**Open flatbed fiber laser cutter, 3000 x 1500 mm**

**Who and why**
- Job shops that cut steel, stainless and aluminium sheet in short runs.
- They load by crane from above, or slide sheets in from the front, so the table stays open.
- It stands in the customer's fenced, laser-controlled area.

**Performance**
- Cutting area 3000 x 1500 mm; sheets up to 800 kg
- 100 m/min along and across the table; 0.8 g
- Positioning within 0.03 mm per metre
- Nozzle lifts at least 100 mm above the sheet's support
- Sheet support 650 to 850 mm above the floor

**Size and mass**
- Floor space while running, with everything that swings or overhangs: 5.2 x 4.0 m
- Passes a workshop door 2.6 m wide and 2.2 m high; attachments at the side may come off
- At most 3.5 t, liftable by crane

**Must fit**
- 3 kW laser source; 8 mm fiber cable, QBH plug, least radius 200 mm where it moves
- Cutting head, 3.5 kg
- Customer's extractor, 1800 m³/h, on two 150 mm hoses at the rear
- Oxygen, nitrogen and cooling water from the rear
- 400 V three-phase, 8 kW without source and chiller
- 21.5 inch monitor, VESA 100, for an operator standing at the front right

**Duty and environment**
- Shift work among sparks, slag and metal dust
- Slag is removed without unloading the table
- Parts worn by the beam are changed on site

**Safety**
- Stop category 1 to EN 60204-1; laser and gas go off at once
- No damage if the machine runs into its end stops at full speed

**Making it**
- 120 a year, by a machine builder with sheet-metal, welding and milling shops
- No casting patterns or moulds; long machining must be done in one setting per machine

The designer's answer:

**What should move**

The first choice is whether the sheet or the head travels. A moving table needs its own 3 m plus 3 m of travel, already past the 5.2 m allowed, and 800 kg at 0.8 g takes 6.3 kN. So the sheet lies still and a gantry runs over it. I allow 290 kg for the gantry with its carriage, to be weighed later.

For the long axis, a 3.2 m ball screw with a 32 mm core is held by whirling to about 470 rpm (15.1 x 10⁷ x 32 / 3200²). Even with a 32 mm lead that is only 15 m/min. Rack and pinion has no such limit. A module 2 helical pinion with 30 teeth feeds 200 mm a turn, so 100 m/min is 500 rpm. A 5:1 reducer puts the motor at 2500 rpm, above its rated 2000 but under its limit of 3000. A 10:1 reducer would ask for 5000.

One motor on one side would leave a racking moment of about 290 x 7.85 x 1.02 = 2.3 kN m to guide blocks only 302 mm apart. I drive both sides. Two 7.2 N m servos give 2 x 7.2 x 5 x 0.97 / 0.0318 = 2190 N rated, and three times that at peak. With the rotors counted as another 75 kg or so, 0.8 g needs 365 x 7.85 = 2.9 kN. That is peak duty, so motor heating depends on the cutting program.

Across the beam, one 4.8 N m servo with the same reducer and pinion gives 730 N rated and 2190 N peak. The carriage, about 100 kg with its rotor, needs 790 N.

**A bed that stays straight**

Without patterns, a cast bed is out. I weld S235 box tube: side beams of 150 x 250 x 10 on posts, over stringers with eight levelling feet. Half the gantry's weight midway between posts 1080 mm apart bends a side beam about 0.003 mm.

Welding warps more than that. The rail seats are 25 mm flats, welded on in two lengths a side. After stress relief, all are milled in one setting, and 5 mm comes off the lands. A rib left standing between rail and rack locates both: each is pushed against its own flank while its screws are tightened.

The sheet rests on 53 loose slats of 3 mm steel, with tips at 746 mm. Their teeth sit a quarter pitch off centre, so turning every other slat staggers them. Four bolted combs hold the slats. A comb is only 56 mm deep under its slots. An inner one carries about 1260 N per span, slats included, which gives 170 N m and 54 MPa, with roughly 1 mm of sag. The height control follows that. Slats and combs are bare laser-cut plate and can be replaced on site. Loose caps shield the inner cross members and the ridges from the beam.

**Beam, carriage and head**

A welded steel beam could match aluminium in stiffness for its mass, but it needs seats welded on, stress relief and deep milling. At 2.22 m each, 120 machines use 266 m of profile a year, enough for an extrusion with flanges, webs and rail lands in its section. Only 1 mm is left on the lands for milling. Counting just its 10 mm outer walls, the beam sags 0.03 mm under a 64 kg carriage over the 1.8 m between its seats.

One X rail lies on top and one on the front face. If the carriage's whole weight hung at the nozzle, the front rail would see 628 x 335 / 145 = 1.45 kN, shared by two blocks. The steel rack has one dowel in a reamed hole and one in a slot, because over 1630 mm and 20 K aluminium grows 0.36 mm more than steel.

The gantry feet are bolted from 20 mm milled plates. Cut from solid, each would start as a block of nearly 60 kg. The sole is slotted toward the flank, so a drive slides out sideways once its end cover, guard, mesh block and oiler are off.

Z uses a 16 x 10 ball screw and a 1.27 N m servo with a brake. That gives about 720 N for a slide and head of some 9 kg. The focus drive comes inside the bought head.

**Running into the ends**

In X and Y, switches trip 10 mm before the buffers. At peak torque the gantry needs 365 x 1.667² / (2 x 6570) = 0.08 m to stop, so a switch alone cannot save it. Two hydraulic buffers at each end take 310 J apiece, against 510 J for an unbraked run. X holds 140 J against one such buffer. Steel strikers meet them, so the guide blocks take no blow.

**Slag and smoke**

Six hoppers with 45 degree walls drop slag into three bins, which roll out to the left on ball transfers. The side doors lift off. The rear bin lies across a door joint, so two doors must come off for it.

Two ducts run to the rear. Each leaves through an opening of 84 x 122 mm in the rear panel, where 1800 m³/h in all passes at about 25 m/s, fast enough to keep dust moving there. The ducts are 130 x 84 mm inside all along, so with equal shares from the hoppers the air in the front bay does only 0.083 / 0.0109 = 8 m/s, and dust may settle. Over the whole table that flow is only 0.1 m/s, and I have fitted no zone dampers.

**Cables and the console**

Three closed drag chains carry motor cables, water, gas and fiber. The fiber runs in their outer layer, on 170 mm in Y, 135 in X and 267 in Z. Giving it 200 mm in X, with room for play, would make that loop 2 x (200 - 125) = 150 mm taller. The compact loop as drawn needs a fiber rated for 125 mm in motion, which the buyer's is not.

A fixed pedestal would take floor at the loading corner, so the console hangs on a swing arm. Folded, it stands in the gantry's path. A vane therefore closes a safety switch only from 60 degrees outward, and the drives stay off until then. A 250 N push at 610 mm puts 2.4 kN on each of the two stop pins, which stand 32 mm from the pivot.

**Building and servicing it**

Covers are 1.5 to 3 mm sheet, laser cut, folded and powder coated. Guides, racks, reducers, servos, buffers, chains and bellows are bought.

The finished bed gets combs, bins, rails and racks, then the gantry feet and their drives. The beam arrives from the bench with rails and rack fitted. Carriage, Z unit and head follow, then chains, bellows, cabinet, slats, side doors and console. A timed pump oils the X and Y guides and racks. The Z guides and screw are greased by hand behind the hood's door.

**Against the brief**

The model that follows doesn't have the changes still asked for below. Ball transfers and their bearers, chains, dampers, buffers and the buyer's word on the beam's milling hold up its release.

- Cutting area: met, 3010 x 1510 mm between switches.
- 800 kg sheet: met by calculation when lowered by crane and spread out. Missed when it is slid in from the front: it could balance on the first row of ball transfers, where a centred 1500 mm sheet covers only three of the five, with 2620 N on each on average against their 1200 N, so heavy sheets must come by crane until the deck has stronger ball transfers and stronger bearers under them; the uneven load that both must take has to be worked out. A sheet dropped on one edge is to be tested. With the gantry at the rear, the hood overhangs a full sheet by about 100 mm, so the crane must bring it in under the nozzle; room for the lifting gear has to be worked out.
- 100 m/min and 0.8 g: met by calculation at peak torque. Motor heating, and torque at 2500 rpm, are to be tested.
- 0.03 mm per metre: to be tested, and at risk. A reducer with 3 arcmin of play would alone lose 0.028 mm at the pinion, so all three are of a dearer grade with 1 arcmin, or 0.009 mm. Racks, mesh and frame must keep within the 0.021 mm left. Steel grows 0.012 mm per metre and kelvin, so a correction for warmth has to be worked out too.
- Nozzle lift: met, 132 mm. Support height: met, 746 mm.
- Floor space: met, about 4.7 x 3.5 m. This includes chain loops that sweep some 160 mm past the rear and 150 mm past the left end cover; both strips must be kept clear.
- Doorway: met, 2.37 m wide with the console, its arm and the wall joint off, and about 1.96 m high.
- Mass: met on the planned 2850 kg, to be weighed. Four M24 pads take the lifting eyes.
- Fiber radius: missed in X and Y. Both chains need a bend radius of 200 mm, so that the fiber keeps its own even if it slips inward to their middle; how much further they then sweep has to be worked out.
- Source, head, monitor, hoses, gas and water: met. The head takes 3 kW by QBH, and Z has 720 N to lift some 90 N; the console has VESA 100 holes, and the rear two 150 mm spigots, gas valves and water entries.
- Extraction: missed in the ducts' front bays, where dust may settle at 8 m/s, and in doubt in the middle ones at 0.167 / 0.0109 = 15 m/s. The flow as a whole fits the ducts; smoke capture, and how much dust settles, are to be tested. Settled metal dust can catch fire from a spark, so dampers must open only the two hoppers under the cut, for 0.25 / 0.0109 = 23 m/s in each duct; whether the extractor has the pressure is to be worked out.
- Supply: met at rated power, 4.4 kW of motors and a 240 W control supply. At the end of a 0.8 g ramp, X and Y together take (2.9 + 0.79) x 1.667 = 6.2 kW at the racks, before losses; that short peak is to be tested.
- Slag and worn parts: met, with the two-door nuisance at the rear bin. The last balls lie 820 mm left of the middle, and beyond them the stringer's flat top, 2 mm under the bin, ends at 1030. A bin filled only by its left hopper, 460 mm off its own middle, can tip over that edge from 1030 - 460 = 570 mm out. So a loose steel peg stands in the stringer's top before each bin, and stops it 970 - 12 - 700 = 258 mm out. The operator lifts the peg out only once a trolley is docked, and puts it back behind the emptied bin.
- Sparks and dust: bellows cover the X and Y rails and racks, and a hood covers Z. Their life is to be tested; that of guides, racks and ball screw in shift work has to be worked out.
- Stop category 1: the circuit cuts laser and gas at once, brakes, then removes torque after 0.3 s. To be tested.
- End stops: met on energy in X, 140 + 2190 x 0.05 = 250 J against 310 with the motor still pushing. Not shown in Y even with the motors off: with the carriage at one side, a buffer takes 510 / 2 + 35 = 290 J, too near 310 on unweighed masses. Missed in Y if its motors still push at peak torque: they add 6570 x 0.05 = 330 J, and the pair of buffers has only 110 J to spare. Each would take (510 + 330) / 2 = 420 J, and with buffers 1960 mm apart a 64 kg carriage 765 mm off the middle adds 64 x 765 / 1960 x 1.667² / 2 = 35 J on its side, so with a tenth for unweighed masses Y needs buffers of 500 J each. Whether they fit under the bellows, and whether the stop blocks bear their higher force, has to be worked out. Z's rubber rings are to be tested.
- One long setting per machine: met for the bed alone. The 2.22 m beam needs its own for its lands, so the buyer must be asked whether that may stand.

design.py (build123d, millimetres) builds the pieces and their assembly, and ends with product, the parts list, where each made piece names the folder of its shop programs. Part 1 of 6:

FILE: design.py
"""Open flatbed fiber laser cutter, 3000 x 1500: welded bed, rack-driven gantry, Z slide with cutting head, console on a swing arm."""

import functools
import itertools
import math
from collections import defaultdict
from contextlib import contextmanager
from typing import NamedTuple

from build123d import *


X, Y, Z = Vector(1, 0, 0), Vector(0, 1, 0), Vector(0, 0, 1)
CUT = Mode.SUBTRACT
SIDES = (1, -1)  # right, left


def row(middle, pitch, count):
    return [middle + pitch * (k - (count - 1) / 2) for k in range(count)]


def grid(xs, ys, zs):
    return [Vector(*p) for p in itertools.product(*(v if isinstance(v, (list, tuple)) else [v] for v in (xs, ys, zs)))]


class Screws(NamedTuple):
    """A set of like screws or pins: where their heads bear, and the way that their shanks point."""

    norm: str
    d: int
    length: int
    heads: list
    way: Vector

    def at(self, place):
        return self._replace(heads=[(place * Pos(h)).position for h in self.heads], way=(place * Pos(self.way)).position - place.position)

    def seen_from(self, place):
        return self.at(place.inverse())

    def on_side(self, side):
        flip = lambda v: Vector(side * v.X, v.Y, v.Z)
        return self._replace(heads=[flip(h) for h in self.heads], way=flip(self.way))


cap, button, sunk, grub, dowel = (functools.partial(Screws, norm) for norm in ("ISO4762", "ISO7380", "ISO10642", "ISO4026", "ISO2338"))
PITCH = {3: 0.5, 4: 0.7, 5: 0.8, 6: 1, 8: 1.25, 12: 1.75, 24: 3}
CLEARANCE = {3: 3.4, 4: 4.5, 5: 5.5, 6: 6.6, 8: 9}
COUNTERBORE = {3: 6.5, 4: 8, 5: 10, 6: 11, 8: 15}
CLINCH_NUT = {4: (5.4, 7.9, 2), 5: (6.4, 8.7, 2)}  # shank, body, height
DOWEL_SLOT, DOWEL_ROOM = 9, 4  # the slot's length for the second of two dowels; room past a dowel's ends
SLOT_PITCH = 20  # of the wire ducts
GROMMET_WALL, GROMMET_LIP, GROMMET_BARB = 2, 3, 0.5

# ---------------------------------------------------------------- body: x from the table's middle, y from the front, z from the floor
LEFT, RIGHT, LENGTH = -1070, 1190, 4400
SKIN_X = {1: RIGHT, -1: LEFT + 3}
SKIRT_Z, LEDGE_Z, COVER_Z, DECK_Z = 60, 490, 635, 710
THIN, SKIN, PLATE, THICK, HEAVY = 1.5, 2, 3, 5, 6  # sheet thicknesses
SEAM = 4
EDGE_BREAK = (0.2, 0.5)  # the cut edges of all covers are broken so far by hand, before bending and coating; they are drawn square

GANTRY_Y, CARRIAGE_X, NOZZLE_Z = 2660, 65, 875
NOZZLE_Y = -150  # ahead of the gantry's front face
Y_ENDS, X_ENDS, Z_ENDS = (620, 3650), (-765, 765), (738, 883)  # from buffer to buffer
TRIP, Z_TRIP = 10, 5  # a limit switch trips this far before its buffer: 3010 x 1510 x 135 are left, down to 3 under the slats' tips
STROKE = 50  # of the X and Y buffers; rails, racks, flags, chains and bellows allow so much more at each end
FOCUS_TRAVEL = 12  # each way
GANTRY, CARRIAGE = Pos(0, GANTRY_Y, 0), Pos(CARRIAGE_X, GANTRY_Y, 0)

# ---------------------------------------------------------------- guides and drives, catalogue sizes
class Guide(NamedTuple):
    rail_w: int
    rail_h: int
    hole_pitch: int
    under_head: float
    block_w: int
    block_l: int
    height: int
    hole_span: int
    screw: int
    thread: int


GUIDE_Y = Guide(28, 26, 80, 14, 60, 98, 45, 40, 8, 10)  # profile rail HGH30CA
GUIDE_X = Guide(23, 22, 60, 13, 48, 84, 36, 35, 6, 8)  # HGL25CA
GUIDE_Z = Guide(15, 15, 60, 9.5, 34, 62, 28, 26, 4, 5)  # HGH15CA
GUIDE_PLAY = 0.04
RACK, RACK_HOLE_PITCH, RACK_HOLE_BACK, RACK_UNDER_HEAD = 24, 125, 9, 17
MODULE, TEETH, FEED_A_TURN = 2, 30, 200
PINION_R = FEED_A_TURN / math.tau
HELIX = math.acos(MODULE * TEETH / 2 / PINION_R)
PINION_LENGTH, PINION_FACE, PINION_HUB = 71, 33, 50
SHAFT_SHOULDER, END_WASHER = 8, (40, 5)  # the pinion is drawn against the shaft's shoulder by a screw in the shaft's end
PINION_END, PINION_GRIP = -SHAFT_SHOULDER - PINION_LENGTH, 0.02  # from the reducer's face; H6 on m6
KEY, KEY_Z, KEY_SEAT = (10, 8, 40), -41, 5  # DIN 6885
RATIO, EFFICIENCY = 5, 0.97
REDUCER_FLANGE, REDUCER_PILOT, REDUCER_CIRCLE, REDUCER_L, REDUCER_SHAFT = 115, 110, 130, 125, (32, 73)
SERVO_FLANGE, SERVO_PILOT, SERVO_CIRCLE, SERVO_SHAFT = 130, 110, 145, (22, 55)
Y_SERVO_L, X_SERVO_L, Z_SERVO_L = 165, 150, 148
Z_SERVO_FLANGE, Z_SERVO_PILOT, Z_SERVO_CIRCLE, Z_SERVO_SHAFT = 60, 50, 70, (14, 30)
Y_TORQUE, X_TORQUE, Z_TORQUE = 7.2, 4.8, 1.27  # N m, rated; three times that at the peak
SCREW_D, SCREW_LEAD = 16, 10
PINION_SCREW = sunk(8, 25, grid(0, 0, PINION_END), Z)
HUB_SCREW = cap(6, 20, grid(18.5, 6, 105), -Y)
COUPLING_SCREWS = cap(3, 10, grid(11.5, -4, (7, 35)), Y)


def bolt_square(circle, z):
    half = round(circle / 2 * math.sqrt(0.5), 1)
    return grid((-half, half), (-half, half), z)


MOTOR_PLATE, MESH_SLOT = (130, 180, 15), 3  # the plate slides 3 each way to set the mesh
REDUCER_SCREWS = cap(8, 16, bolt_square(REDUCER_CIRCLE, 6.5 - MOTOR_PLATE[2] + 2), Z)  # from the reducer's face
SERVO_SCREWS = cap(8, 25, bolt_square(SERVO_CIRCLE, REDUCER_L + 12), -Z)
MOTOR_PLATE_SCREWS = cap(8, 30, grid((-45, 45), (-77, 77), 0), -Z)
MESH_BLOCK = (20, 124, 15)
MESH_BLOCK_AT = Pos(MOTOR_PLATE[0] / 2 + 2 + MESH_BLOCK[0] / 2, 0, -MOTOR_PLATE[2])
MESH_BLOCK_SCREWS = cap(6, 30, grid(0, (-52, 52), MESH_BLOCK[2]), -Z)
MESH_SCREW = grub(6, 20, grid(MESH_BLOCK[0] / 2 - 2, 0, MESH_BLOCK[2] / 2), -X)
OILER, OILER_THREAD, OILER_TOP, OILER_Y, OILER_HOLE = (10, 26, 76), 12, 18, 74, 18  # the brush: across, long, and its end under the reducer's face
OILER_X = MODULE + OILER[0] / 2 + 0.2 - PINION_R
GUARD_X, GUARD_W, GUARD_H, GUARD_EAR = (-26, 42), 84, 47, 22  # round a Y pinion, under the sole
GUARD_SCREWS = button(4, 10, grid((-12, 26), (-GUARD_W / 2 - 12, GUARD_W / 2 + 12), -THIN), Z)
BUFFER_D, BUFFER_L, BUFFER_BUTTON, BUFFER_ROD, BUFFER_Z, BUFFER_NUT = 33, 110, (25, 12), 10, 22, (42, 7)  # hydraulic, M33 x 1.5
BUFFER_NOSE = BUFFER_BUTTON[1] + STROKE
STOP_BLOCK, STOP_FACE = (50, 72, 45), BUFFER_NOSE + 18
STOP_SCREWS = cap(8, 50, grid(row(-STOP_FACE - STOP_BLOCK[0] / 2, 26, 2), (-26, 26), STOP_BLOCK[2] - 9), -Z)  # from the buffer's face
STRIKER, STRIKER_LEG, STRIKER_BAR = (55, 25, 40), 28, 16  # the leg meets the buffer, the bar passes over the rail
STRIKER_SCREWS = cap(8, 25, grid((-28, 0), 0, 11), -Z)
SENSOR = (36, 18, 12)
SENSOR_SCREWS = cap(3, 16, grid((-8, 8), 0, -8.5), Z)
FLAG_W, FLAG_H, FLAG_L = 16, 30, TRIP + STROKE + 10
FLAG_SCREWS = cap(4, 12, grid((-FLAG_L / 2 - 13, -FLAG_L / 2 - 25), 0, PLATE), -Z)

# ---------------------------------------------------------------- bed, a weldment of box tube (across, high, wall)
SIDE_TUBE, STRINGER_TUBE, POST_TUBE = (150, 250, 10), (150, 100, 8), (100, 100, 6)
CROSS_TUBE, RIDGE_TUBE, RUNNER_TUBE, TABLE_TUBE, LEDGE_BAR = (100, 150, 8), (60, 100, 4), (40, 60, 4), (60, 120, 8), (20, 30)
BED_X = 970
BED_IN, BED_OUT = BED_X - SIDE_TUBE[0] / 2, BED_X + SIDE_TUBE[0] / 2
CABINET_D, CAP_T = 320, 10
BED_Y = (CABINET_D + CAP_T, LENGTH - SKIN - CAP_T)
RAIL_Z, SEAT_STOCK, SEAT_T, SEAT_RIB = 640, (100, 25), 20, 4  # 5 are milled off the lands, which takes up the weldment's warp
BED_TOP = RAIL_Z - SEAT_T
SIDE_Z = BED_TOP - SIDE_TUBE[1] / 2
SEAT_Y = (480, 2430, 4250)  # each seat is welded on in two lengths
LIFT_PAD, LIFT_THREAD, LIFT_YS = (100, 35), 24, (390, 4335)  # for four swivel eye bolts of 2 t, under the bellows' ends
FOOT_PLATE = (120, 25)
STRINGER_Y, STRINGER_TOP = (80, LENGTH - 10), SKIRT_Z + FOOT_PLATE[1] + STRINGER_TUBE[1]
POST_L = BED_TOP - SIDE_TUBE[1] - STRINGER_TOP
BAY_PITCH, BAY_Y = 1080, 2020
BAYS = row(BAY_Y, BAY_PITCH, 3)
CROSS_YS = row(BAY_Y, BAY_PITCH, 4) + [4320]
CROSS_TOP = DECK_Z - TABLE_TUBE[1]
BAY_L = BAY_PITCH - CROSS_TUBE[0]
FOOT_YS, FOOT_XS = (140, 1480, 2560, 3870), {1: (1090, BED_X, BED_X, 1090), -1: (-760, -BED_X, -BED_X, -BED_X)}
FOOT_PAD, FOOT_STUD, FOOT_LIFT = (100, 25), 24, 25  # the stud keeps its full thread over this lift
FOOT_TOP = SKIRT_Z + FOOT_PLATE[1] + FOOT_LIFT
SILL, SILL_Y = 30, (100, LENGTH - 10)
SILL_Z = SKIRT_Z - THICK
HOPPER_W = BED_IN - RIDGE_TUBE[0] / 2
HOPPER_Z, HOPPER_DEPTH, HOPPER_RIM, HOPPER_SLOPE = 306, 230, 30, 45
HOPPER_FLOOR, HOPPER_LIP = (HOPPER_W - 2 * HOPPER_DEPTH, BAY_L - 2 * HOPPER_DEPTH), 35
RIDGE_TOP = HOPPER_Z + HOPPER_DEPTH + HOPPER_RIM
VENT_HOOD, VENT_HOOD_Z, VENT_HOOD_SLOPE = (220, 145, 40), 170, 30  # wide, roof, flange; slag slides over it, clear of the vents
BIN, BIN_Z = (1400, 640, 114), STRINGER_TOP + 2  # its rim passes 3 under the apron
BIN_PLAY, BIN_BALL_XS = 3, (-820, -550, 0, 550)
BIN_GUIDE, BIN_GUIDE_FLARE, BIN_STOP = (1580, 70), (90, 25), (20, 30, 50)
BIN_PEG = (12, 28, 24, 55)  # spigot and head, each across and long
DUCT_H, DUCT_D, DUCT_Y, SPIGOT = 136, 90, (CROSS_YS[0], LENGTH - SKIN), (150, 2, 50)  # 2 x 100 cm2: 1800 m3/h at 25 m/s
DUCT_BACK, DUCT_Z = BED_IN - 2, CROSS_TOP - CROSS_TUBE[1] - DUCT_H / 2
COLLAR_TUBE, COLLAR_Z, PORT = (160, 80, 3), 398, (140, 60)  # from each hopper's wall to the duct

# ---------------------------------------------------------------- table
TABLE_X = BED_IN - TABLE_TUBE[0] / 2
TABLE_Y = (CABINET_D + 2, LENGTH - 4)
SLAT_L, SLAT_H, SLAT_TOP = 1660, 100, 746
TOOTH_PITCH, TOOTH_DEPTH, TOOTH_TIP = 40, 30, 2
SLAT_YS = row(2030, 60, 53)
COMB_T, COMB_TOP, COMB_SLOT, COMB_XS = 6, 690, 3.8, row(0, 540, 4)
COMB_Y = (CROSS_YS[0] - 40, CROSS_YS[3] + 40)
COMB_STAGGER = 0.38  # outer combs forward, inner ones back: they are pushed so in their slotted holes until the slats have no play
COMB_LUG, COMB_SCREW_Z = (10, 40, 50), 28
FRONT_DECK_Y, REAR_DECK_Y = 450, 3630
BALL_H, BALL_D = 24, 22
RUNNER_Y, RUNNER_TOP = BIN[1] / 2 + BIN_PLAY - RUNNER_TUBE[0] / 2, BIN_Z - BALL_H
SPACER = (30, 14, 9)
DECK_BALL_YS = (45, 255)
DECK_BALLS = grid(row(25, 395, 5), DECK_BALL_YS[0], DECK_Z) + grid(row(60, 440, 4), DECK_BALL_YS[1], DECK_Z)
BEARER, BEARER_Y = (30, 12), (2 * SKIN, FRONT_DECK_Y - 5)  # under each ball of the deck
SIDE_BALL_YS = row(1885, 460, 7)
REAR_DECK_SCREWS = button(5, 10, grid((-TABLE_X, TABLE_X), row(4010, 340, 3), DECK_Z + SKIN), -Z)
REAR_BEARER, REAR_BEARER_YS = (40, 60, 3), row(4030, 162, 5)  # 1000 N on the deck give 50 MPa in one

# ---------------------------------------------------------------- gantry: y from its front face
Y_RAIL_X, Y_RACK_BACK, Y_BLOCK_YS, Y_PINION_Y = 950, 996, (78, 380), 360
Y_BUFFER_X, Y_STRIKER_YS = 980, (3, 455)  # the strikers' faces
Y_BUFFERS = [end + y for end, y in zip(Y_ENDS, Y_STRIKER_YS)]
Y_RAIL_MID, Y_RAIL_L = sum(Y_BUFFERS) / 2, 3540
Y_RACK_MID, Y_RACK_L = sum(Y_ENDS) / 2 + Y_PINION_Y, 3170
Y_PINION_X = Y_RACK_BACK + RACK - MODULE + PINION_R
X_RAIL_L, X_RACK_L, Z_RAIL_L = 1890, 1670, 340


def rail_screws(guide, length, screw_length):
    return cap(guide.screw, screw_length, grid(row(0, guide.hole_pitch, int((length - 30) // guide.hole_pitch) + 1), 0, guide.under_head), -Z)


def rack_screws(length):
    return cap(6, 30, grid(row(0, RACK_HOLE_PITCH, int((length - 60) // RACK_HOLE_PITCH) + 1), RACK_HOLE_BACK + MODULE - RACK, RACK_UNDER_HEAD), -Z)


def rack_pins(length):
    return dowel(6, 32, grid((20 - length / 2, length / 2 - 20), RACK_HOLE_BACK + MODULE - RACK, RACK - 2), -Z)


def block_screws(guide, under_head, length):
    half = guide.hole_span / 2
    return cap(guide.screw, length, grid((-half, half), (-half, half), guide.height + under_head), -Z)


Y_RAIL_SCREWS, X_RAIL_SCREWS, Z_RAIL_SCREWS = rail_screws(GUIDE_Y, Y_RAIL_L, 30), rail_screws(GUIDE_X, X_RAIL_L, 25), rail_screws(GUIDE_Z, Z_RAIL_L, 20)
Y_BLOCK_SCREWS, X_BLOCK_SCREWS, Z_BLOCK_SCREWS = block_screws(GUIDE_Y, 11, 20), block_screws(GUIDE_X, 9, 16), block_screws(GUIDE_Z, 11.5, 16)
Y_RAIL_AT = {s: Pos(s * Y_RAIL_X, Y_RAIL_MID, RAIL_Z) * Rot(0, 0, 90) for s in SIDES}
Y_RACK_AT = {s: Pos(s * (Y_RACK_BACK + RACK - MODULE), Y_RACK_MID, RAIL_Z) * Rot(0, 0, -90 * s) for s in SIDES}
Y_BLOCK_AT = {s: [Pos(s * Y_RAIL_X, y, RAIL_Z) * Rot(0, 0, 90) for y in Y_BLOCK_YS] for s in SIDES}
Y_STOP_AT = {s: [Pos(s * Y_BUFFER_X, y, RAIL_Z) * Rot(0, 0, turn) for y, turn in zip(Y_BUFFERS, (90, -90))] for s in SIDES}
Y_SENSOR_X, Y_SENSOR_YS = 1007, (45, 412)

SOLE_Z, SOLE_T = RAIL_Z + GUIDE_Y.height, 20
SOLE_TOP = SOLE_Z + SOLE_T
GANTRY_X = 1140  # over the end covers
SOLE_X, SOLE_Y = (900, GANTRY_X - SKIN), (SKIN, 456)
BEAM_Z, BEAM_HALF = 885, 1110
RIB_T, RIB_Y, RIB_XS, CROSS_RIB_Y, RIB_WINDOW = 20, (16, 262), (910, 1100), 140, 90
RIB_H = BEAM_Z - SOLE_T - SOLE_TOP
RIB_MID = sum(RIB_Y) / 2
SIDE_RIB_AT = {s: [Pos(s * x, RIB_MID, SOLE_TOP + RIB_H / 2) for x in RIB_XS] for s in SIDES}
CROSS_RIB_AT = {s: Pos(s * sum(RIB_XS) / 2, CROSS_RIB_Y, SOLE_TOP + RIB_H / 2) for s in SIDES}
RIB_HOLES = [(x, y) for x in RIB_XS for y in (RIB_MID - 85, RIB_MID + 85)] + [(sum(RIB_XS) / 2 + x, CROSS_RIB_Y) for x in (-60, 60)]
SOLE_SCREWS = cap(8, 25, [Vector(x, y, SOLE_Z + 9) for x, y in RIB_HOLES], Z)
SADDLE_SCREWS = cap(8, 25, [Vector(x, y, BEAM_Z - 9) for x, y in RIB_HOLES], -Z)
Y_DRIVE_AT = {s: Pos(s * Y_PINION_X, Y_PINION_Y, SOLE_TOP + MOTOR_PLATE[2]) * Rot(0, 0, 90 - 90 * s) for s in SIDES}
GUARD_AT = {s: at * Pos(0, 0, -MOTOR_PLATE[2] - SOLE_T) for s, at in Y_DRIVE_AT.items()}
Y_STRIKER_AT = {s: [Pos(s * Y_BUFFER_X, y + way * STRIKER[1] / 2, SOLE_Z) * Rot(0, 0, 90 - 90 * s) for y, way in zip(Y_STRIKER_YS, SIDES)] for s in SIDES}
Y_OILER_AT = {s: at * Pos(OILER_X, -s * OILER_Y, 0) for s, at in Y_DRIVE_AT.items()}
Y_SENSOR_AT = {s: [Pos(s * Y_SENSOR_X, y, SOLE_Z) * Rot(0, 0, turn) for y, turn in zip(Y_SENSOR_YS, (90, -90))] for s in SIDES}
Y_FLAG_AT = {s: [Pos(s * Y_SENSOR_X, end + y - way * (FLAG_L / 2 - TRIP), RAIL_Z) * Rot(0, 0, 90 * way) for end, y, way in zip(Y_ENDS, Y_SENSOR_YS, SIDES)] for s in SIDES}
SOLE_CABLE_HOLE, PINION_HOLE = Vector(990, 230, SOLE_TOP), 70

BEAM_FRONT, BEAM_REAR, BEAM_TOP, BEAM_WALL, BEAM_WEB = 52, 230, 1070, 10, 6
BEAM_FLANGE, BEAM_FLANGE_T, LAND_Z, FRONT_LAND_Y, BEAM_STOCK = (26, 254), 15, 1080, 50, 1
X_TOP_RAIL_Y, X_FRONT_RAIL_Z, X_BLOCK_XS, X_BUFFER_Y = 185, 935, (-80, 80), 123
X_SHOULDER, X_RACK_LAND = 3, 18  # each rail is set against a shoulder of this height
X_PINION_Y = BEAM_FRONT + RACK - MODULE + PINION_R
X_RAIL_AT = [Pos(0, X_TOP_RAIL_Y, LAND_Z), Pos(0, FRONT_LAND_Y, X_FRONT_RAIL_Z) * Rot(90, 0, 0)]
X_BLOCK_AT = [[Pos(x, 0, 0) * rail for x in X_BLOCK_XS] for rail in X_RAIL_AT]
X_RACK_AT = Pos(0, BEAM_FRONT + RACK - MODULE, LAND_Z)
CARRIAGE_HALF = X_BLOCK_XS[1] + GUIDE_X.block_l / 2
X_STOP_AT = [Pos(s * (X_ENDS[1] + CARRIAGE_HALF), X_BUFFER_Y, BEAM_TOP) * Rot(0, 0, 90 + 90 * s) for s in SIDES]
X_SENSOR_X, X_SENSOR_Y = 100, 240
X_FLAG_AT = [Pos(s * (X_ENDS[1] + X_SENSOR_X + FLAG_L / 2 - TRIP), X_SENSOR_Y, BEAM_TOP) * Rot(0, 0, 90 + 90 * s) for s in SIDES]
BEAM_SCREWS = cap(8, 30, grid((970, 1050), (BEAM_FLANGE[0] + 12, BEAM_FLANGE[1] - 12), BEAM_Z + BEAM_FLANGE_T), -Z)
BEAM_PIN = dowel(8, 28, grid(1010, BEAM_FLANGE[0] + 12, BEAM_Z + BEAM_FLANGE_T), -Z)
END_PLATE_T, END_TOP = 6, 1158
END_PLATE_SCREWS = cap(6, 20, grid(BEAM_HALF + END_PLATE_T, (BEAM_FRONT + 9, BEAM_REAR - 9), (BEAM_Z + 14, BEAM_TOP - 9)), -X)
END_LOW, END_RETURN, END_COVER_D, END_UPPER_D, END_SHOULDER, END_NOTCH = 660, 26, 560, 280, 1015, 725
END_COVER_SCREWS = button(5, 12, grid(GANTRY_X, (60, 250), SOLE_Z + SOLE_T / 2) + grid(GANTRY_X, (50, 230), BEAM_Z - SOLE_T / 2), -X)
FOOT_COVER_SCREWS = button(5, 12, grid(SOLE_X[0] - SKIN, (RIB_MID - 105, RIB_MID + 105), SOLE_TOP + RIB_H / 2), X)
FOOT_FRONT_SCREW = button(5, 12, grid(1095, 0, SOLE_Z + SOLE_T / 2), Y)
TROUGH_Y, TROUGH_Z, TROUGH_X, TROUGH_WALL = (285, 415), 1030, (-1090, 1062), 60
TROUGH_MID, TROUGH_HOLE_X, TROUGH_HOLE, TROUGH_RELIEF_X = sum(TROUGH_Y) / 2, 775, (140, 106, 15), 930
TROUGH_ARM_AT = [Pos(x, BEAM_REAR, TROUGH_Z) for x in row(0, 600, 4)]
TROUGH_ARM_SCREWS = cap(6, 16, grid((-30, 30), HEAVY, -30), -Y)
HEAD_BOX_Y, HEAD_BOX_TOP, HEAD_BOX_R = (TROUGH_Y[0], 565), 1120, 28
OIL_PUMP_AT, SENSOR_BOX_AT = Pos(-560, BEAM_REAR, 972) * Rot(0, 0, 180), Pos(600, BEAM_REAR, 960) * Rot(0, 0, 180)

# ---------------------------------------------------------------- carriage and Z slide: x from the optical axis
TOP_Z, TOP_T, TOP_REAR = LAND_Z + GUIDE_X.height, 20, 255
BASE_REAR = FRONT_LAND_Y - GUIDE_X.height
BASE_WEB, BASE_T, BASE_Z, Z_RAIL_X, Z_LAND, Z_SHOULDER = 18, 35, (890, 1290), 80, 22, 2.5
BASE_FLOOR, BASE_FRONT = BASE_REAR - BASE_WEB, BASE_REAR - BASE_T
GUSSET_T, GUSSET_L, GUSSET_H = 16, 200, 144
GUSSET_X = CARRIAGE_HALF - GUSSET_T / 2
GUSSET_AT = {s: Pos(s * GUSSET_X, BASE_REAR, TOP_Z + TOP_T) for s in SIDES}
GUSSET_FOOT_SCREWS = cap(6, 25, grid((-GUSSET_X, GUSSET_X), (BASE_REAR + 40, BASE_REAR + 140), TOP_Z + 7), Z)
GUSSET_SCREWS = cap(6, 30, grid((-GUSSET_X, GUSSET_X), BASE_FLOOR, (1180, 1255)), Y)
BASE_SCREWS = cap(8, 25, grid((-55, -20, 20, 55), BASE_FLOOR + 9, TOP_Z + TOP_T / 2), Y)
X_DRIVE_AT = Pos(0, X_PINION_Y, TOP_Z + TOP_T + MOTOR_PLATE[2]) * Rot(0, 0, 90)
X_OILER_AT = X_DRIVE_AT * Pos(OILER_X, OILER_Y, 0)
X_STRIKER_AT = [Pos(s * (CARRIAGE_HALF - STRIKER[1] / 2), X_BUFFER_Y, TOP_Z) * Rot(0, 0, 90) for s in SIDES]
X_SENSOR_AT = [Pos(s * X_SENSOR_X, X_SENSOR_Y, TOP_Z) * Rot(0, 0, 90 + 90 * s) for s in SIDES]
TOP_CABLE_HOLES = grid((-60, 60), X_SENSOR_Y, TOP_Z + TOP_T)
TOP_OIL_HOLES = grid((-38, 38), BASE_REAR + 14, TOP_Z + TOP_T)
Z_RAIL_MID, Z_BLOCK_ZS = 1060, (1060, 1180)
UPRIGHT = Rot(90, 0, 0) * Rot(0, 0, 90)  # lays a part's length along z, facing the front
Z_RAIL_AT = [Pos(s * Z_RAIL_X, BASE_FRONT, Z_RAIL_MID) * UPRIGHT for s in SIDES]
Z_BLOCK_AT = [Pos(s * Z_RAIL_X, BASE_FRONT, z) * UPRIGHT for s in SIDES for z in Z_BLOCK_ZS]
SLIDE_REAR, SLIDE_T, SLIDE_HALF, SLIDE_Z = BASE_FRONT - GUIDE_Z.height, 16, 116, (1020, 1220)
SLIDE_FRONT = SLIDE_REAR - SLIDE_T
SCREW_RISE = 25
SCREW_Y = BASE_FLOOR - SCREW_RISE
NUT_Z, NUT_BLOCK, NUT_D, NUT_L, NUT_FLANGE, NUT_CIRCLE = 1170, (60, 40, 40), 28, 57, (48, 10), 38  # NUT_Z: under the flange
Z_BUFFER = (30, 18, 10)
BEARING_Z = NUT_Z + NUT_FLANGE[1] + Z_ENDS[1] - NOZZLE_Z + Z_BUFFER[2]
TAIL_TOP = NUT_Z + NUT_FLANGE[1] - NUT_L + Z_ENDS[0] - NOZZLE_Z - Z_BUFFER[2]
SUPPORT_W, SUPPORT_D, BEARING_BLOCK_H, TAIL_BLOCK_H = 76, 43, 24, 20
THRUST_BEARING, TAIL_BEARING = (12, 28, 8), (10, 26, 8)  # 7001 back to back; 6000
TAIL_SEAT, TAIL_PRESS, BEARING_SHOULDER = 16, 0.02, 24
THRUST_PROUD = 0.3  # the outer rings stand above their block, so that the cap clamps them
BEARING_TOP = BEARING_Z + BEARING_BLOCK_H
BEARING_BLOCK_AT, TAIL_BLOCK_AT = Pos(0, SCREW_Y, BEARING_Z), Pos(0, SCREW_Y, TAIL_TOP - TAIL_BLOCK_H)
SUPPORT_SCREWS = cap(6, 50, grid((-29, 29), SCREW_RISE - SUPPORT_D + 7, 11), Y)
CAP_SCREWS = cap(4, 12, grid((-17, 17), (-11, 11), BEARING_BLOCK_H + THRUST_PROUD + PLATE), -Z)
NUT_SCREWS = cap(5, 20, bolt_square(NUT_CIRCLE, NUT_FLANGE[1]), -Z)
NUT_AT = Pos(0, SCREW_Y, NUT_Z)
NUT_BLOCK_SCREWS = cap(5, 20, grid((-23, 23), SLIDE_FRONT + 6, (NUT_Z - 32, NUT_Z - 10)), Y)
SCREW_END, COUPLING, COUPLING_Z = 1263, (32, 42), 1247
Z_MOTOR_PLATE_T = 12
Z_SERVO_AT = Pos(0, SCREW_Y, BASE_Z[1] + Z_MOTOR_PLATE_T)
Z_SERVO_SCREWS = cap(5, 16, bolt_square(Z_SERVO_CIRCLE, 7), -Z)
Z_MOTOR_PLATE_SCREWS = cap(6, 25, grid((-55, -40, 40, 55), BASE_FLOOR + BASE_WEB / 2, BASE_Z[1] + Z_MOTOR_PLATE_T), -Z)
Z_SENSOR_X, Z_FLAG_Z = 108, 1100
Z_SENSOR_AT = [Pos(Z_SENSOR_X, BASE_FLOOR, Z_FLAG_Z + end - NOZZLE_Z + way * (FLAG_L / 2 - Z_TRIP)) * Rot(-90, 0, 0) * Rot(0, 0, -90) for end, way in zip(Z_ENDS, (-1, 1))]
Z_FLAG_AT = Pos(Z_SENSOR_X, SLIDE_REAR, Z_FLAG_Z) * Rot(-90, 0, 0) * Rot(0, 0, -90)
HEAD_PLATE, HEAD_PLATE_Z = (124, 15, 140), 1110
HEAD_FACE = SLIDE_FRONT - HEAD_PLATE[1]
HEAD_PLATE_SCREWS = cap(6, 20, grid((-48, 48), HEAD_FACE + 7, (HEAD_PLATE_Z - 20, HEAD_PLATE_Z + 20)), Y)
HEAD_PLATE_PINS = dowel(6, 20, grid((-25, 25), HEAD_FACE + 4, HEAD_PLATE_Z - 20), Y)
HEAD_AT, HEAD_W, HEAD_H, FOCUS_Z, EAR_T = Pos(0, NOZZLE_Y, NOZZLE_Z), 84, 375, 150, 8
HEAD_SCREWS = cap(6, 20, grid((-51, 51), HEAD_FACE - EAR_T - NOZZLE_Y, (190, 280)), Y)  # from the nozzle's tip
AMPLIFIER_AT = Pos(82, SLIDE_FRONT, 1120)
CHAIN_ARM_SCREWS = cap(6, 16, grid((-25, 25), SLIDE_FRONT - THICK, SLIDE_Z[1] - 16), Y)
MAST_SCREWS = cap(6, 16, grid((-35, 35), TOP_REAR - 28, TOP_Z + TOP_T + THICK), -Z)
MAST_SHELF = 1403
CARRIAGE_BOX_AT = Pos(-5, TOP_REAR - THICK, 1240)
MANIFOLD, MANIFOLD_AT = (50, 20, 24), Pos(-20, TOP_REAR - THICK, 1305)

# ---------------------------------------------------------------- Z cover
HOOD_X, HOOD_Y, HOOD_Z, HOOD_SEAM = CARRIAGE_HALF + THIN, (-250, 510), (905, 1545), -90
HOOD_R, HOOD_NOTCH = 14, (186, 160, 100)  # the notch: wide below, wide above, high
HOOD_HINGE_ZS, HOOD_HINGE_X = (1030, 1310), HOOD_X + 6
HOOD_SWING, HOOD_GRIP, HOOD_GRIP_Z = 110, (24, 90, 12), 1165  # a finger slot in the left side
HOOD_SIDE_SCREWS = button(5, 12, grid(HOOD_X, BASE_FLOOR + BASE_WEB / 2, (1040, 1220)) + grid(HOOD_X, BASE_REAR + 70, 1195), -X)
HOOD_ROOF_SCREWS = button(4, 8, grid(HOOD_X, (-60, 210), HOOD_Z[1] - 15) + grid(HOOD_X, HOOD_Y[1] - 15, (1160, 1480)), -X)
CATCH_AT = [Pos(-CARRIAGE_HALF, HOOD_SEAM - 1, z) for z in (1000, 1330)]
CATCH_SCREWS = button(3, 8, grid(-THIN, 10, (-14, 14)), X)
BEACON_AT = Pos(65, 125, HOOD_Z[1])

# ---------------------------------------------------------------- drag chains (wide, high, pitch) and bellows
class Chain(NamedTuple):
    """A drag chain in its own frame: it runs along x from its fixed pivot, turns toward y, and ends at its moving pivot."""

    w: int
    h: int
    pitch: int
    run: int
    radius: int
    end: tuple
    frame: Plane


CHAIN_TAB = 45
Y_CHAIN = Chain(116, 64, 85, 1160, 160, (504, 540), Plane((1126, 2750, LEDGE_Z + 32), Y, X))
X_CHAIN = Chain(116, 64, 85, 680, 125, (42, 375), Plane((-50, GANTRY_Y + TROUGH_MID, TROUGH_Z + PLATE + 32), -X, Y))
Z_CHAIN = Chain(96, 40, 62, 145, 260, (0, 520), Plane((CARRIAGE_X, GANTRY_Y + 395, HOOD_Z[1] - 10), Z, X))


def chain_screws(chain, moving):
    u, v = chain.end if moving else (0, 0)
    return cap(5, 8, grid(u - chain.h / 2 - 25, v - chain.h / 2 + PLATE, (15 - chain.w / 2, chain.w / 2 - 15)), -Y).at(chain.frame.location)


PLEAT, BELLOWS_FRAME, BELLOWS_EAR, BELLOWS_CUFF = 18, 3, 20, 6
Y_FOLDS, X_FOLDS = (114, 111), 60  # front and rear; a fold shuts to 2 and opens to 31
Y_BELLOWS = (897, 1043, 622, 705)  # inner and outer x, bottom, top
X_BELLOWS = (5, 275, 887, 1135)  # front and rear y, bottom, top
X_BELLOWS_REAR_Z = 1040
Y_BELLOWS_FIXED = [button(4, 10, grid((930, 1010), y, 693), way) for y, way in ((CABINET_D - PLATE, Y), (LENGTH, -Y))]
Y_BELLOWS_MOVING = [button(4, 8, grid((930, 1010), y, Y_BELLOWS[3] + 11), way) for y, way in ((-BELLOWS_FRAME, Y), (SOLE_Y[1] + SKIN + BELLOWS_FRAME, -Y))]
X_BELLOWS_FIXED = button(4, 8, grid(BEAM_HALF - BELLOWS_FRAME, (70, 210), X_BELLOWS[3] + 10), X)
X_BELLOWS_MOVING = button(4, 12, grid(HOOD_X + BELLOWS_FRAME, (BASE_REAR + 20, BASE_REAR + 165), X_BELLOWS[3] + 12), -X)

# ---------------------------------------------------------------- front cabinet
RECESS_X, RECESS_Z, RECESS_D, RECESS_R = 1095, (137, 593), 26, 25
DOOR_X, DOOR_Z, DOOR_D, DOOR_R = (LEFT, 903), (175, 557), 21.5, 20
DOOR_SLOT_X, DOOR_SLOT_Z, DOOR_BRIDGE = (-1006, 835), (456, 472), (-874, -866)
OPENING_X, OPENING_Z = (-1014, 850), (228, 524)
SEAL_W = 14  # round the opening
DIAMOND, DOT, PATTERN_XS, DIAMOND_ZS, DOT_DROP = (24, 60), 22, row(1001, 49, 4), row(403, 115, 3), 58
TRIM_SCREWS = button(4, 8, grid(row(-80, 620, 4), RECESS_D - SKIN, (DOOR_Z[0] + 22, DOOR_Z[1] - 14)), Y)
DOOR_HINGE_AT = [Pos(x, 7, DOOR_Z[0] + 8) for x in row(-80, 700, 3)]
DOOR_HINGE_SCREWS = button(4, 10, grid((-20, 20), RECESS_D + PLATE - 7, 14), -Y)
MAGNET = (12, 3)
LATCH, LATCH_SCREWS = (64, 20), button(4, 6, grid((-40, 40), 0, 0), Y)
DOOR_LATCH_AT = [Pos(x, 0, 495) for x in (-570, 620)]
BUMPER, BUMPER_Z = (10, 3), DOOR_Z[1] - 4  # the shut door squeezes them 0.5
EYE, STAY_XS, STAY_Z, STAY_BRAKE = (3, 16, 6), (-930, 790), 510, (30, 60, 60)
STAY_AT = [Pos(x, RECESS_D + PLATE, STAY_Z + 25) for x in STAY_XS]
STAY_SCREWS = button(4, 12, grid((-8, 8), -PLATE - SKIN, 10), Y)
CHEEK_Y = 495
SWITCH_Y, SWITCH_Z, SWITCH_X, SWITCH_PLATE_Z = (35, 275), (150, 550), RIGHT - 30, (300, 540)
SWITCH_FACE = SWITCH_X + SKIN
STOP_BUTTON_AT, KEY_SWITCH_AT = Vector(SWITCH_FACE, 120, 480), Vector(SWITCH_FACE, 200, 480)
PUSH_BUTTONS_AT, BUTTON_HOLE = grid(SWITCH_FACE, (140, 215), (327, 399)), 22.3
ISOLATOR_AT = Pos(SWITCH_X - SKIN, 150, 205)
ISOLATOR_SCREWS = button(4, 10, grid(SKIN, (-41, 41), 72), -X)
KNOB_SCREW = cap(4, 12, grid(34, 0, 0), -X)
LIFT_HOLE = Vector(1138, 145, DECK_Z)
FLOOR_X, FLOOR_Y, PAN_Z = 1060, RECESS_D + PLATE + 1, 140  # a pan closes the floor under the isolator; the cabinet's seams are sealed with PU
DECK_NOSE_X, DECK_NOSE_R, DECK_NOSE_H = 1060, 10, 32  # beside the bellows the deck turns down over the cabinet's back
FILTER_AT, OUTLET_FILTER = Pos(600, 150, STRINGER_TOP + PLATE), (340, 150, 10)
FILTER_SCREWS = button(4, 8, grid((-OUTLET_FILTER[0] / 2 - 9, OUTLET_FILTER[0] / 2 + 9), 0, SKIN), -Z)
BACK_SCREWS = cap(8, 12, grid(BED_X, CABINET_D - PLATE, (SIDE_Z - 70, SIDE_Z + 90)), Y)
FLOOR_SCREWS = cap(8, 12, grid(BED_X, (130, 250), STRINGER_TOP + PLATE), -Z)
CHEEK_SCREWS = {s: button(5, 8, grid(x, CABINET_D - 18, (250, 450, 670)), -s * X) for s, x in zip(SIDES, (RIGHT, LEFT))}
FAN_AT = Pos(LEFT + SKIN, 165, 400)
FAN_SCREWS = button(4, 10, grid(-SKIN, (-52.5, 52.5), (-52.5, 52.5)), X)
LOOM_HOLE, SERVICE_HOLE, TRAY_HOLE = (116, 52, 8), (80, 70, 15), (80, 200, 15)  # wide, long, corner
LOOM_HOLE_AT, SERVICE_HOLE_AT, TRAY_HOLE_AT = Vector(1120, CABINET_D, 598), Vector(1110, CABINET_D, 365), Vector(1110, 2160, LEDGE_Z)

# ---------------------------------------------------------------- electrics on the backplate (wide, deep, high)
BACKPLATE_X, BACKPLATE_Z = (-950, 860), (200, 570)
PANEL_Y, PANEL_Z = CABINET_D - 2 * PLATE - SPACER[1], 380
BACKPLATE_SCREWS = cap(5, 25, grid((-870, -45, 835), PANEL_Y, (270, 500)), Y)
DRIVE, Z_DRIVE, COMPUTER, HEIGHT_UNIT, FILTER = (85, 180, 170), (55, 150, 170), (230, 130, 170), (120, 50, 170), (55, 110, 170)
OIL_PUMP, SENSOR_BOX, AMPLIFIER, VALVES = (150, 95, 80), (110, 28, 40), (30, 26, 40), (260, 90, 90)
DRIVE_XS, Z_DRIVE_X, COMPUTER_X, HEIGHT_UNIT_X, FILTER_X = (740, 630, 520), 425, -770, -560, 330
DIN_X, DIN_L = 45, 440  # top-hat rail 35 x 7.5
DIN_SCREWS = button(4, 8, grid((DIN_X - DIN_L / 2 + 8, DIN_X + DIN_L / 2 - 8), PANEL_Y - 1, PANEL_Z), Y)
DIN_DEVICES = {"Terminals": (-115, (80, 60, 60)), "Power supply": (-25, (63, 115, 125)), "Safety relay": (35, (45, 115, 100)), "Contactor": (95, (45, 90, 85)), "Breaker": (155, (54, 72, 85)), "Mains terminals": (215, (50, 60, 60))}
WIRE_DUCT, WIRE_DUCT_ZS = (1680, 60, 40), (225, 545)
WIRE_DUCT_SCREWS = button(4, 8, grid(row(-45, 800, 3), PANEL_Y - 2, WIRE_DUCT_ZS), Y)
BOARD, BOARD_T, BOARD_R, BOARD_EDGE, STANDOFF_L = (200, 110), 1.6, 3, 40, 12
BOARD_PLUGS = {"carriage": (-60, 1), "gantry": (-20, 1), "key": (60, 1), "card": (-80, -1), "valves": (-40, -1), "start": (-20, -1), "pause": (0, -1), "power": (20, -1), "safe": (40, -1), "supply": (80, -1)}  # x, and the edge
BOARD_AT = Pos(-345, PANEL_Y + PLATE - STANDOFF_L, PANEL_Z) * Rot(90, 0, 0)
BOARD_SCREWS = cap(3, 6, grid((5 - BOARD[0] / 2, 0, BOARD[0] / 2 - 5), (5 - BOARD[1] / 2, BOARD[1] / 2 - 5), BOARD_T), -Z)
LUG_T, TOOTHED_WASHER = 2, (11, 6.4, 0.7)
LUG_L, STUD_L = 20, 16
EARTH_SCREW = cap(6, 12, grid(0, -LUG_T - TOOTHED_WASHER[2], 0), Y)
EARTH_AT = {  # on bare metal; each lug stands out toward its own -y, and its wire leaves toward its -z
    "backplate": Pos(275, PANEL_Y, 330), "cabinet back": Pos(910, CABINET_D - PLATE, 300), "door frame": Pos(880, RECESS_D + PLATE, 300) * Rot(0, 0, 180),
    "door": Pos(820, SKIN, 310) * Rot(0, 0, 180),
    "bed": Pos(BED_X, 190, STRINGER_TOP) * Rot(0, 0, 90) * Rot(-90, 0, 0) * Rot(0, 180, 0), "slide": Pos(-85, SLIDE_FRONT, 1110) * Rot(0, 180, 0)}


def tab_screws(size, length=8):
    """Through the two tabs above and below a device that stands out toward -y."""
    return cap(5, length, grid(0, -2, (-size[2] / 2 - 7, size[2] / 2 + 7)), Y)


def on_panel(x):
    return Pos(x, PANEL_Y, PANEL_Z)


# ---------------------------------------------------------------- flanks and rear; the left flank repeats the right's rear half
DOOR_MODULE, DOOR_RETURN, SHORT_DOOR_TOP, PULL_DROP, PULL_DEPTH = 950, 18, 350, 24, 20
STRIPE_Z, STRIPE_LAP = (375, 448), 7
COVER_END = 2600


def on_flank(side, modules):
    return Pos(SKIN_X[side], CHEEK_Y + modules * DOOR_MODULE, 0) * Rot(0, 0, 90 * side)


LONG_DOOR_AT = on_flank(1, 1)
SHORT_DOOR_AT = {1: [on_flank(1, k) for k in (2.5, 3.5)], -1: [on_flank(-1, k) for k in (0.5, 1.5, 2.5, 3.5)]}
BAND_AT = {1: [on_flank(1, 3)], -1: [on_flank(-1, k) for k in (1, 3)]}
LONG_PULL_AT = [Pos(x, 0, LEDGE_Z + 2 - PULL_DROP) for x in (-600, 500)]
SHORT_PULL_AT = [Pos(x, 0, SHORT_DOOR_TOP - PULL_DROP) for x in (-265, 265)]
LONG_DOOR_PINS, SHORT_DOOR_PINS = (cap(6, 6, grid((-x, x), 14, SKIRT_Z), -Z) for x in (750, 350))
BAND_SCREWS = button(5, 8, grid(row(0, 450, 5), 0, LEDGE_Z - 14), Y)
BAND_SLOT = 7.5  # the middle screw places the band; the others stand in slots of this length, under their heads
TRAY_Y = (460, CHEEK_Y + 2 * DOOR_MODULE + SEAM, LENGTH - 4)
COVER_BRACKET_AT = [Pos(BED_OUT, y, COVER_Z - SKIN) for y in row(1550, 660, 4)]
COVER_SCREWS = button(5, 8, grid(90, 0, SKIN), -Z)
REAR_SCREWS = cap(8, 12, grid(BED_X, LENGTH, (SIDE_Z - 70, SIDE_Z + 90)), -Y)
REAR_RETURN = LENGTH - CHEEK_Y - 4 * DOOR_MODULE - SEAM / 2
ENTRY_AT, ENTRY = Pos(600, LENGTH, 260) * Rot(0, 0, 180), (250, 16, 50)
ENTRY_DS = {"oxygen": 10, "nitrogen": 10, "fiber": 8, "water in": 6, "water out": 6, "laser control": 6, "interlock": 6, "earth": 6, "mains": 14}
ENTRY_XS = dict(zip(ENTRY_DS, row(0, -25, len(ENTRY_DS))))
ENTRY_SCREWS = cap(5, 20, grid((-ENTRY[0] / 2 - 8, ENTRY[0] / 2 + 8), -ENTRY[1], 0), Y)
VALVES_AT = Pos(250, LENGTH - SKIN, 270)
VALVE_SCREWS = cap(6, 12, grid((-100, 100), SKIN, 0), -Y)

# ---------------------------------------------------------------- swing arm and console
ARM_AXIS, ARM_REACH, ARM_Z = Vector(1245, 390, 0), 610, 609
POST_AXIS = ARM_AXIS + Y * ARM_REACH
ARM, CONSOLE = Pos(ARM_AXIS), Pos(POST_AXIS)
KNUCKLE_TUBE, ARM_TUBE, ELBOW_L = (80, 80, 4), (70, 70, 3), 126
PIVOT_BLOCK, PIVOT_H, PIVOT_PLATE_T, PIVOT_D, PIVOT_BORE, PIVOT_THREAD = 80, 85, 16, 40, 26, 35
BUSH, BUSH_FLANGE, PIVOT_PLAY, BUSH_PRESS = (46, 20), (54, 2), 0.1, 0.07
DISC_SPRING, LOCK_NUT = (54, 1.2, 2), (53, 12)  # across, thick, high as fitted; across, high
SWING, STOP_R, STOP_PIN_D, STOP_GROOVE = 100, 32, 8, (9, 7)
ARM_CLEAR, VANE_R, JAM_NUT = 60, 52, (52, 8)  # from 45 degrees on the console clears the gantry at any swivel; the switch closes from 60
WALL_TOP, WALL_FLANGE, ARM_PAD = 560, (130, 12), (130, 110, 12)
WALL_Z = WALL_TOP - PIVOT_H / 2
WALL_SCREWS = cap(8, 25, grid(RIGHT + WALL_FLANGE[1], (ARM_AXIS.Y - 54, ARM_AXIS.Y + 54), (WALL_Z - 28, WALL_Z + 28)), -X)
CONSOLE_HOLE_AT, CONSOLE_HOLE, SHELF_HOLE, SHELF_HOLE_Y = Vector(RIGHT, ARM_AXIS.Y, 400), (32, 32, 16), (80, 36, 12), 34
SWIVEL_Z = ARM_Z + ELBOW_L + PIVOT_PLATE_T + BUSH_FLANGE[1]
SHELF_W, SHELF_Y, SHELF_Z, SHELF_LIP = 596, (-298, 76), (SWIVEL_Z + PIVOT_H, 902), 10
SWIVEL_SCREWS = cap(6, 20, grid((-29, 29), (-29, 29), SHELF_Z[0] + HEAVY), -Z)
SHELF_SCREWS = button(4, 8, grid(SHELF_W / 2, (-240, 20), SHELF_Z[0] + 26), -X)
LEAN, HOUSING_W, HOUSING_H, HOUSING_D, HOUSING_R = 14, 590, 392, 66, 45
SCREEN, SCREEN_V, SCREEN_BORDER, PANEL_PC = (476, 268), 206, 7, (510, 302)  # 21.5 inch
MONITOR_AT = Pos(0, 0, SHELF_Z[1]) * Rot(90 - LEAN, 0, 0)  # x across, y up the slope, z out of the screen
VESA_SCREWS = button(4, 8, grid((-50, 50), (SCREEN_V - 50, SCREEN_V + 50), -HOUSING_D - THIN), Z)  # VESA 100

BACK_COVER_SCREWS = button(4, 8, grid((14 - HOUSING_W / 2, HOUSING_W / 2 - 14), (70, 300), -HOUSING_D - THIN), Z)
REMOTE_AT = Pos(30, -222, SHELF_Z[1]) * Rot(0, 0, 8)


# ================================================================ features; each works on the part being built
class Bore(NamedTuple):
    """A machined hole as the shop reads it: drill, sink (a counterbore's floor), tap, ream, bore, or only a bore's mouth."""

    kind: str
    at: Vector
    way: Vector
    d: float
    depth: float
    through: bool = False
    lead: float = 0


BORES = []


def piece(make):
    """Builds a piece once, and keeps the list of its machined holes with it."""

    @functools.cache
    @functools.wraps(make)
    def built(*sizes):
        first = len(BORES)
        part = make(*sizes)
        part.bores = BORES[first:]
        del BORES[first:]
        return part

    return built


def rect(u0, u1, v0, v1, r=0):
    return [(u0, v0, r), (u1, v0, r), (u1, v1, r), (u0, v1, r)]


def centred(w, h, r=0, at=(0, 0)):
    return rect(at[0] - w / 2, at[0] + w / 2, at[1] - h / 2, at[1] + h / 2, r)


def outline(points):
    """A face through corners (u, v) or (u, v, radius)."""
    corners, edges, ends = [Vector(*p[:2]) for p in points], [], []
    for k, (point, corner) in enumerate(zip(points, corners)):
        r = point[2] if len(point) > 2 else 0
        a, b = (corners[k - 1] - corner).normalized(), (corners[(k + 1) % len(corners)] - corner).normalized()
        half = math.radians(a.get_angle(b)) / 2
        reach = r / math.tan(half) if r else 0
        ends.append((corner + a * reach, corner + b * reach))
        if r:
            edges.append(Edge.make_three_point_arc(ends[-1][0], corner + (a + b).normalized() * (r / math.sin(half) - r), ends[-1][1]))
    edges += [Edge.make_line(p[1], q[0]) for p, q in zip(ends, ends[1:] + ends[:1]) if (q[0] - p[1]).length > 1e-6]
    return Face(Wire(edges))


def prism(axis, lo, hi, *outlines, mode=Mode.ADD):
    """Sketches outlines across X (y, z), Y (x, z) or Z (x, y), and extrudes them from lo to hi."""
    plane = Plane.YZ.offset(lo) if axis == X else Plane.XZ.offset(-lo) if axis == Y else Plane.XY.offset(lo)
    extrude([plane * (o if isinstance(o, Face) else outline(o)) for o in outlines], hi - lo, dir=axis, mode=mode)


def block(x0, x1, y0, y1, z0, z1, mode=Mode.ADD):
    with Locations(((x0 + x1) / 2, (y0 + y1) / 2, (z0 + z1) / 2)):
        Box(abs(x1 - x0), abs(y1 - y0), abs(z1 - z0), mode=mode)


def turned(profile, points=((0, 0, 0),), way=Z, mode=Mode.ADD):
    """Revolves a half section (radius, length along way) at each point."""
    body = Solid.revolve(Plane.XZ * outline(profile), 360, Axis.Z)
    add([body.moved(Plane(p, z_dir=way).location) for p in points], mode=mode)


def rod(d, lo, hi, points=((0, 0, 0),), way=Z, mode=Mode.ADD):
    turned(rect(0, d / 2, lo, hi), points, way, mode)


def hexagon(across_flats):
    r = across_flats / math.sqrt(3)
    return [(r * math.cos(k * math.pi / 3), r * math.sin(k * math.pi / 3)) for k in range(6)]


def drilled(points, way, d, depth, kind="drill", lead=0):
    """Plain holes that run out of the piece or end on a flat floor; lead chamfers the mouth."""
    turned([(0, 0), (d / 2 + lead, 0), *([(d / 2, lead)] if lead else []), (d / 2, depth), (0, depth)], points, way, CUT)
    BORES.extend(Bore(kind, Vector(p), way, d, depth, lead=lead) for p in points)


def tapped(points, way, d, depth, through=False):
    """Threads at their major diameter; a blind one is drilled two pitches deeper, and ends in the drill's point."""
    core, floor = (d - PITCH[d]) / 2, depth + 2 * PITCH[d]
    end = [(0, depth)] if through else [(core, depth), (core, floor), (0, floor + core * math.tan(math.radians(20)))]
    turned([(0, 0), (d / 2, 0), (d / 2, depth), *end], points, way, CUT)
    BORES.extend(Bore("tap", Vector(p), way, d, depth, through) for p in points)


def clear(*sets):
    for s in sets:
        drilled(s.heads, s.way, CLEARANCE[s.d], s.length)


def sink(*sets, depth=20):
    """Clearance holes with counterbores."""
    for s in sets:
        clear(s)
        drilled([h - s.way * depth for h in s.heads], s.way, COUNTERBORE[s.d], depth, "sink")


def tap(*sets, through=0):
    """The threads for these screws; through: so far past the screws' tips they run out of the piece."""
    for s in sets:
        tapped(s.heads, s.way, s.d, s.length + (through or 2 * PITCH[s.d]), bool(through))


def ream(*sets, past=8):
    for s in sets:
        drilled([h - s.way * past for h in s.heads], s.way, s.d, s.length + 2 * past, "ream")


def hole_and_slot(pins):
    """For two dowels: the first stands in a reamed hole, the second in a slot of its own width that points at the first."""
    first, second = pins.heads
    ream(pins._replace(heads=[first]), past=DOWEL_ROOM)
    slot = Plane(second - pins.way * DOWEL_ROOM, second - first, pins.way) * outline(centred(DOWEL_SLOT, pins.d, pins.d / 2))
    extrude(slot, pins.length + 2 * DOWEL_ROOM, dir=pins.way, mode=CUT)


def clinch(*sets):
    for s in sets:
        drilled(s.heads, s.way, CLINCH_NUT[s.d][0], s.length)


def clinch_stud(lug):
    drilled([lug.position], (lug * Pos(Y)).position - lug.position, EARTH_SCREW.d, PLATE)


def box_tube(axis, section, length):
    w, h, wall = section
    prism(axis, -length / 2, length / 2, outline(centred(w, h, 2 * wall)) - outline(centred(w - 2 * wall, h - 2 * wall, wall)))


def folded(axis, lo, hi, line, t):
    """A strip of sheet with parallel bends: line is one of its faces, corners (u, v) or (u, v, inner radius); the metal lies to its left."""
    points, near, far = [Vector(*p[:2]) for p in line], [], []
    ways = [(b - a).normalized() for a, b in zip(points, points[1:])]
    for k, p in enumerate(points):
        a, b = ways[max(k - 1, 0)], ways[min(k, len(ways) - 1)]
        q, turn, r = p + Z.cross(a + b) * (t / (1 + a.dot(b))), a.cross(b).Z, line[k][2] if len(line[k]) > 2 else t
        radii = (0, 0) if abs(turn) < 1e-9 else (r + t, r) if turn > 0 else (r, r + t)
        near.append((p.X, p.Y, radii[0]))
        far.append((q.X, q.Y, radii[1]))
    prism(axis, lo, hi, near + far[::-1])


def flange(a, b, out, up, length, t, angle=90, corner=0, flare=0):
    """Folds a flange up from the edge a-b of a sheet's outer face, with an inner radius of t and a relief at each end.
    out points off that edge, up into the sheet. corner: the bend stops so far short of each end; flare: each end widens so much. Gives the new edge."""
    a, b, turn = Vector(a), Vector(b), math.radians(angle)
    along, width, back = (b - a).normalized(), (b - a).length, 2 * t * math.tan(turn / 2)
    way, inward = out * math.cos(turn) + up * math.sin(turn), up * math.cos(turn) - out * math.sin(turn)
    face = lambda points: Face(Wire.make_polygon(points))
    relief, deep = 2 * t + 2, back + t
    notch = [(corner - relief, 1), (corner - relief, -deep), (corner, -deep), (corner, -back), (width - corner, -back), (width - corner, -deep), (width - corner + relief, -deep), (width - corner + relief, 1)]
    extrude(face([a + along * s + out * d for s, d in notch]), t, dir=up, mode=CUT)
    root = a - out * back
    revolve(face([root + along * s + up * h for s, h in ((corner, 0), (width - corner, 0), (width - corner, t), (corner, t))]), Axis(root + up * 2 * t, out.cross(up)), angle)
    extrude(face([a + along * s + way * d for s, d in ((0, back), (width, back), (width + flare, length), (-flare, length))]), t, dir=inward)
    return a - along * flare + way * length, b + along * flare + way * length, way, inward


def tray_flanges(centre, u, v, up, size, length, t, edges=("+u", "-u", "+v", "-v")):
    """Folds the edges of a sheet of size (along u, along v) up into a tray whose corners close."""
    for name, out, along, reach, half in (("+u", u, v, size[0], size[1]), ("-u", -u, v, size[0], size[1]), ("+v", v, u, size[1], size[0]), ("-v", -v, u, size[1], size[0])):
        if name in edges:
            middle, half = Vector(centre) + out * reach / 2, half / 2 - t - 0.3
            flange(middle - along * half, middle + along * half, out, up, length, t, corner=2 * t - 0.3)


def mirrored(part):
    """The left-hand twin of a piece, with its holes."""
    add(mirror(part, Plane.YZ, mode=Mode.PRIVATE))
    flip = lambda v: Vector(-v.X, v.Y, v.Z)
    BORES.extend(b._replace(at=flip(b.at), way=flip(b.way)) for b in part.bores)


# ================================================================ bed
SEAT_AT = {s: [Pos(s * BED_X, (a + b) / 2, RAIL_Z) for a, b in zip(SEAT_Y, SEAT_Y[1:])] for s in SIDES}
STRINGER_AT = {s: Pos(s * BED_X, sum(STRINGER_Y) / 2, STRINGER_TOP - STRINGER_TUBE[1] / 2) for s in SIDES}
TABLE_RAIL_AT = {s: Pos(s * TABLE_X, sum(TABLE_Y) / 2, DECK_Z - TABLE_TUBE[1] / 2) for s in SIDES}
SILL_AT = {s: Pos(SKIN_X[s] - s * (SKIN + SILL), sum(SILL_Y) / 2, SILL_Z) for s in SIDES}
LEDGE_AT = Pos(-BED_OUT - LEDGE_BAR[0] / 2, CHEEK_Y + 2 * DOOR_MODULE, BAND_SCREWS.heads[0].Z)
TRAY_AT, COVER_AT = [Pos(BED_OUT, y, LEDGE_Z) for y in TRAY_Y[:2]], Pos(RIGHT, CHEEK_Y, COVER_Z)
REAR_AT, REAR_DECK_AT = Pos(0, LENGTH, 0), Pos(0, REAR_DECK_Y, DECK_Z)
ARM_PAD_AT = Pos(RIGHT - SKIN, ARM_AXIS.Y, WALL_Z)


@piece
def make_side_beam():
    with BuildPart() as p:
        box_tube(Y, SIDE_TUBE, BED_Y[1] - BED_Y[0])
    return p.part


@piece
def make_beam_cap():
    with BuildPart() as p:
        prism(Y, -CAP_T / 2, CAP_T / 2, centred(*SIDE_TUBE[:2], 2 * SIDE_TUBE[2]))
        tap(BACK_SCREWS.seen_from(Pos(BED_X, BED_Y[0] - CAP_T / 2, SIDE_Z)), through=4)
        drilled(grid(0, -CAP_T / 2, 0), Y, 10, CAP_T)  # vent
    return p.part


@piece
def make_stringer():
    with BuildPart() as p:
        box_tube(Y, STRINGER_TUBE, STRINGER_Y[1] - STRINGER_Y[0])
        tap(*(s.seen_from(STRINGER_AT[1]) for s in (FLOOR_SCREWS, EARTH_SCREW.at(EARTH_AT["bed"]))), through=3)
        drilled(grid(0, [y - STRINGER_AT[1].position.Y for y in FOOT_YS], -STRINGER_TUBE[1] / 2), Z, FOOT_STUD + 2, 2 * STRINGER_TUBE[2])
        drilled(grid(0, [y - STRINGER_AT[1].position.Y for y in BAYS], STRINGER_TUBE[1] / 2), -Z, BIN_PEG[0] + 0.5, 2 * STRINGER_TUBE[2])  # for the bins' pegs, on the left
    return p.part


@piece
def make_stringer_cap():
    with BuildPart() as p:
        prism(Y, -PLATE / 2, PLATE / 2, centred(*STRINGER_TUBE[:2], 2 * STRINGER_TUBE[2]))
        drilled(grid(0, -PLATE / 2, 0), Y, 6, PLATE)  # vent
    return p.part
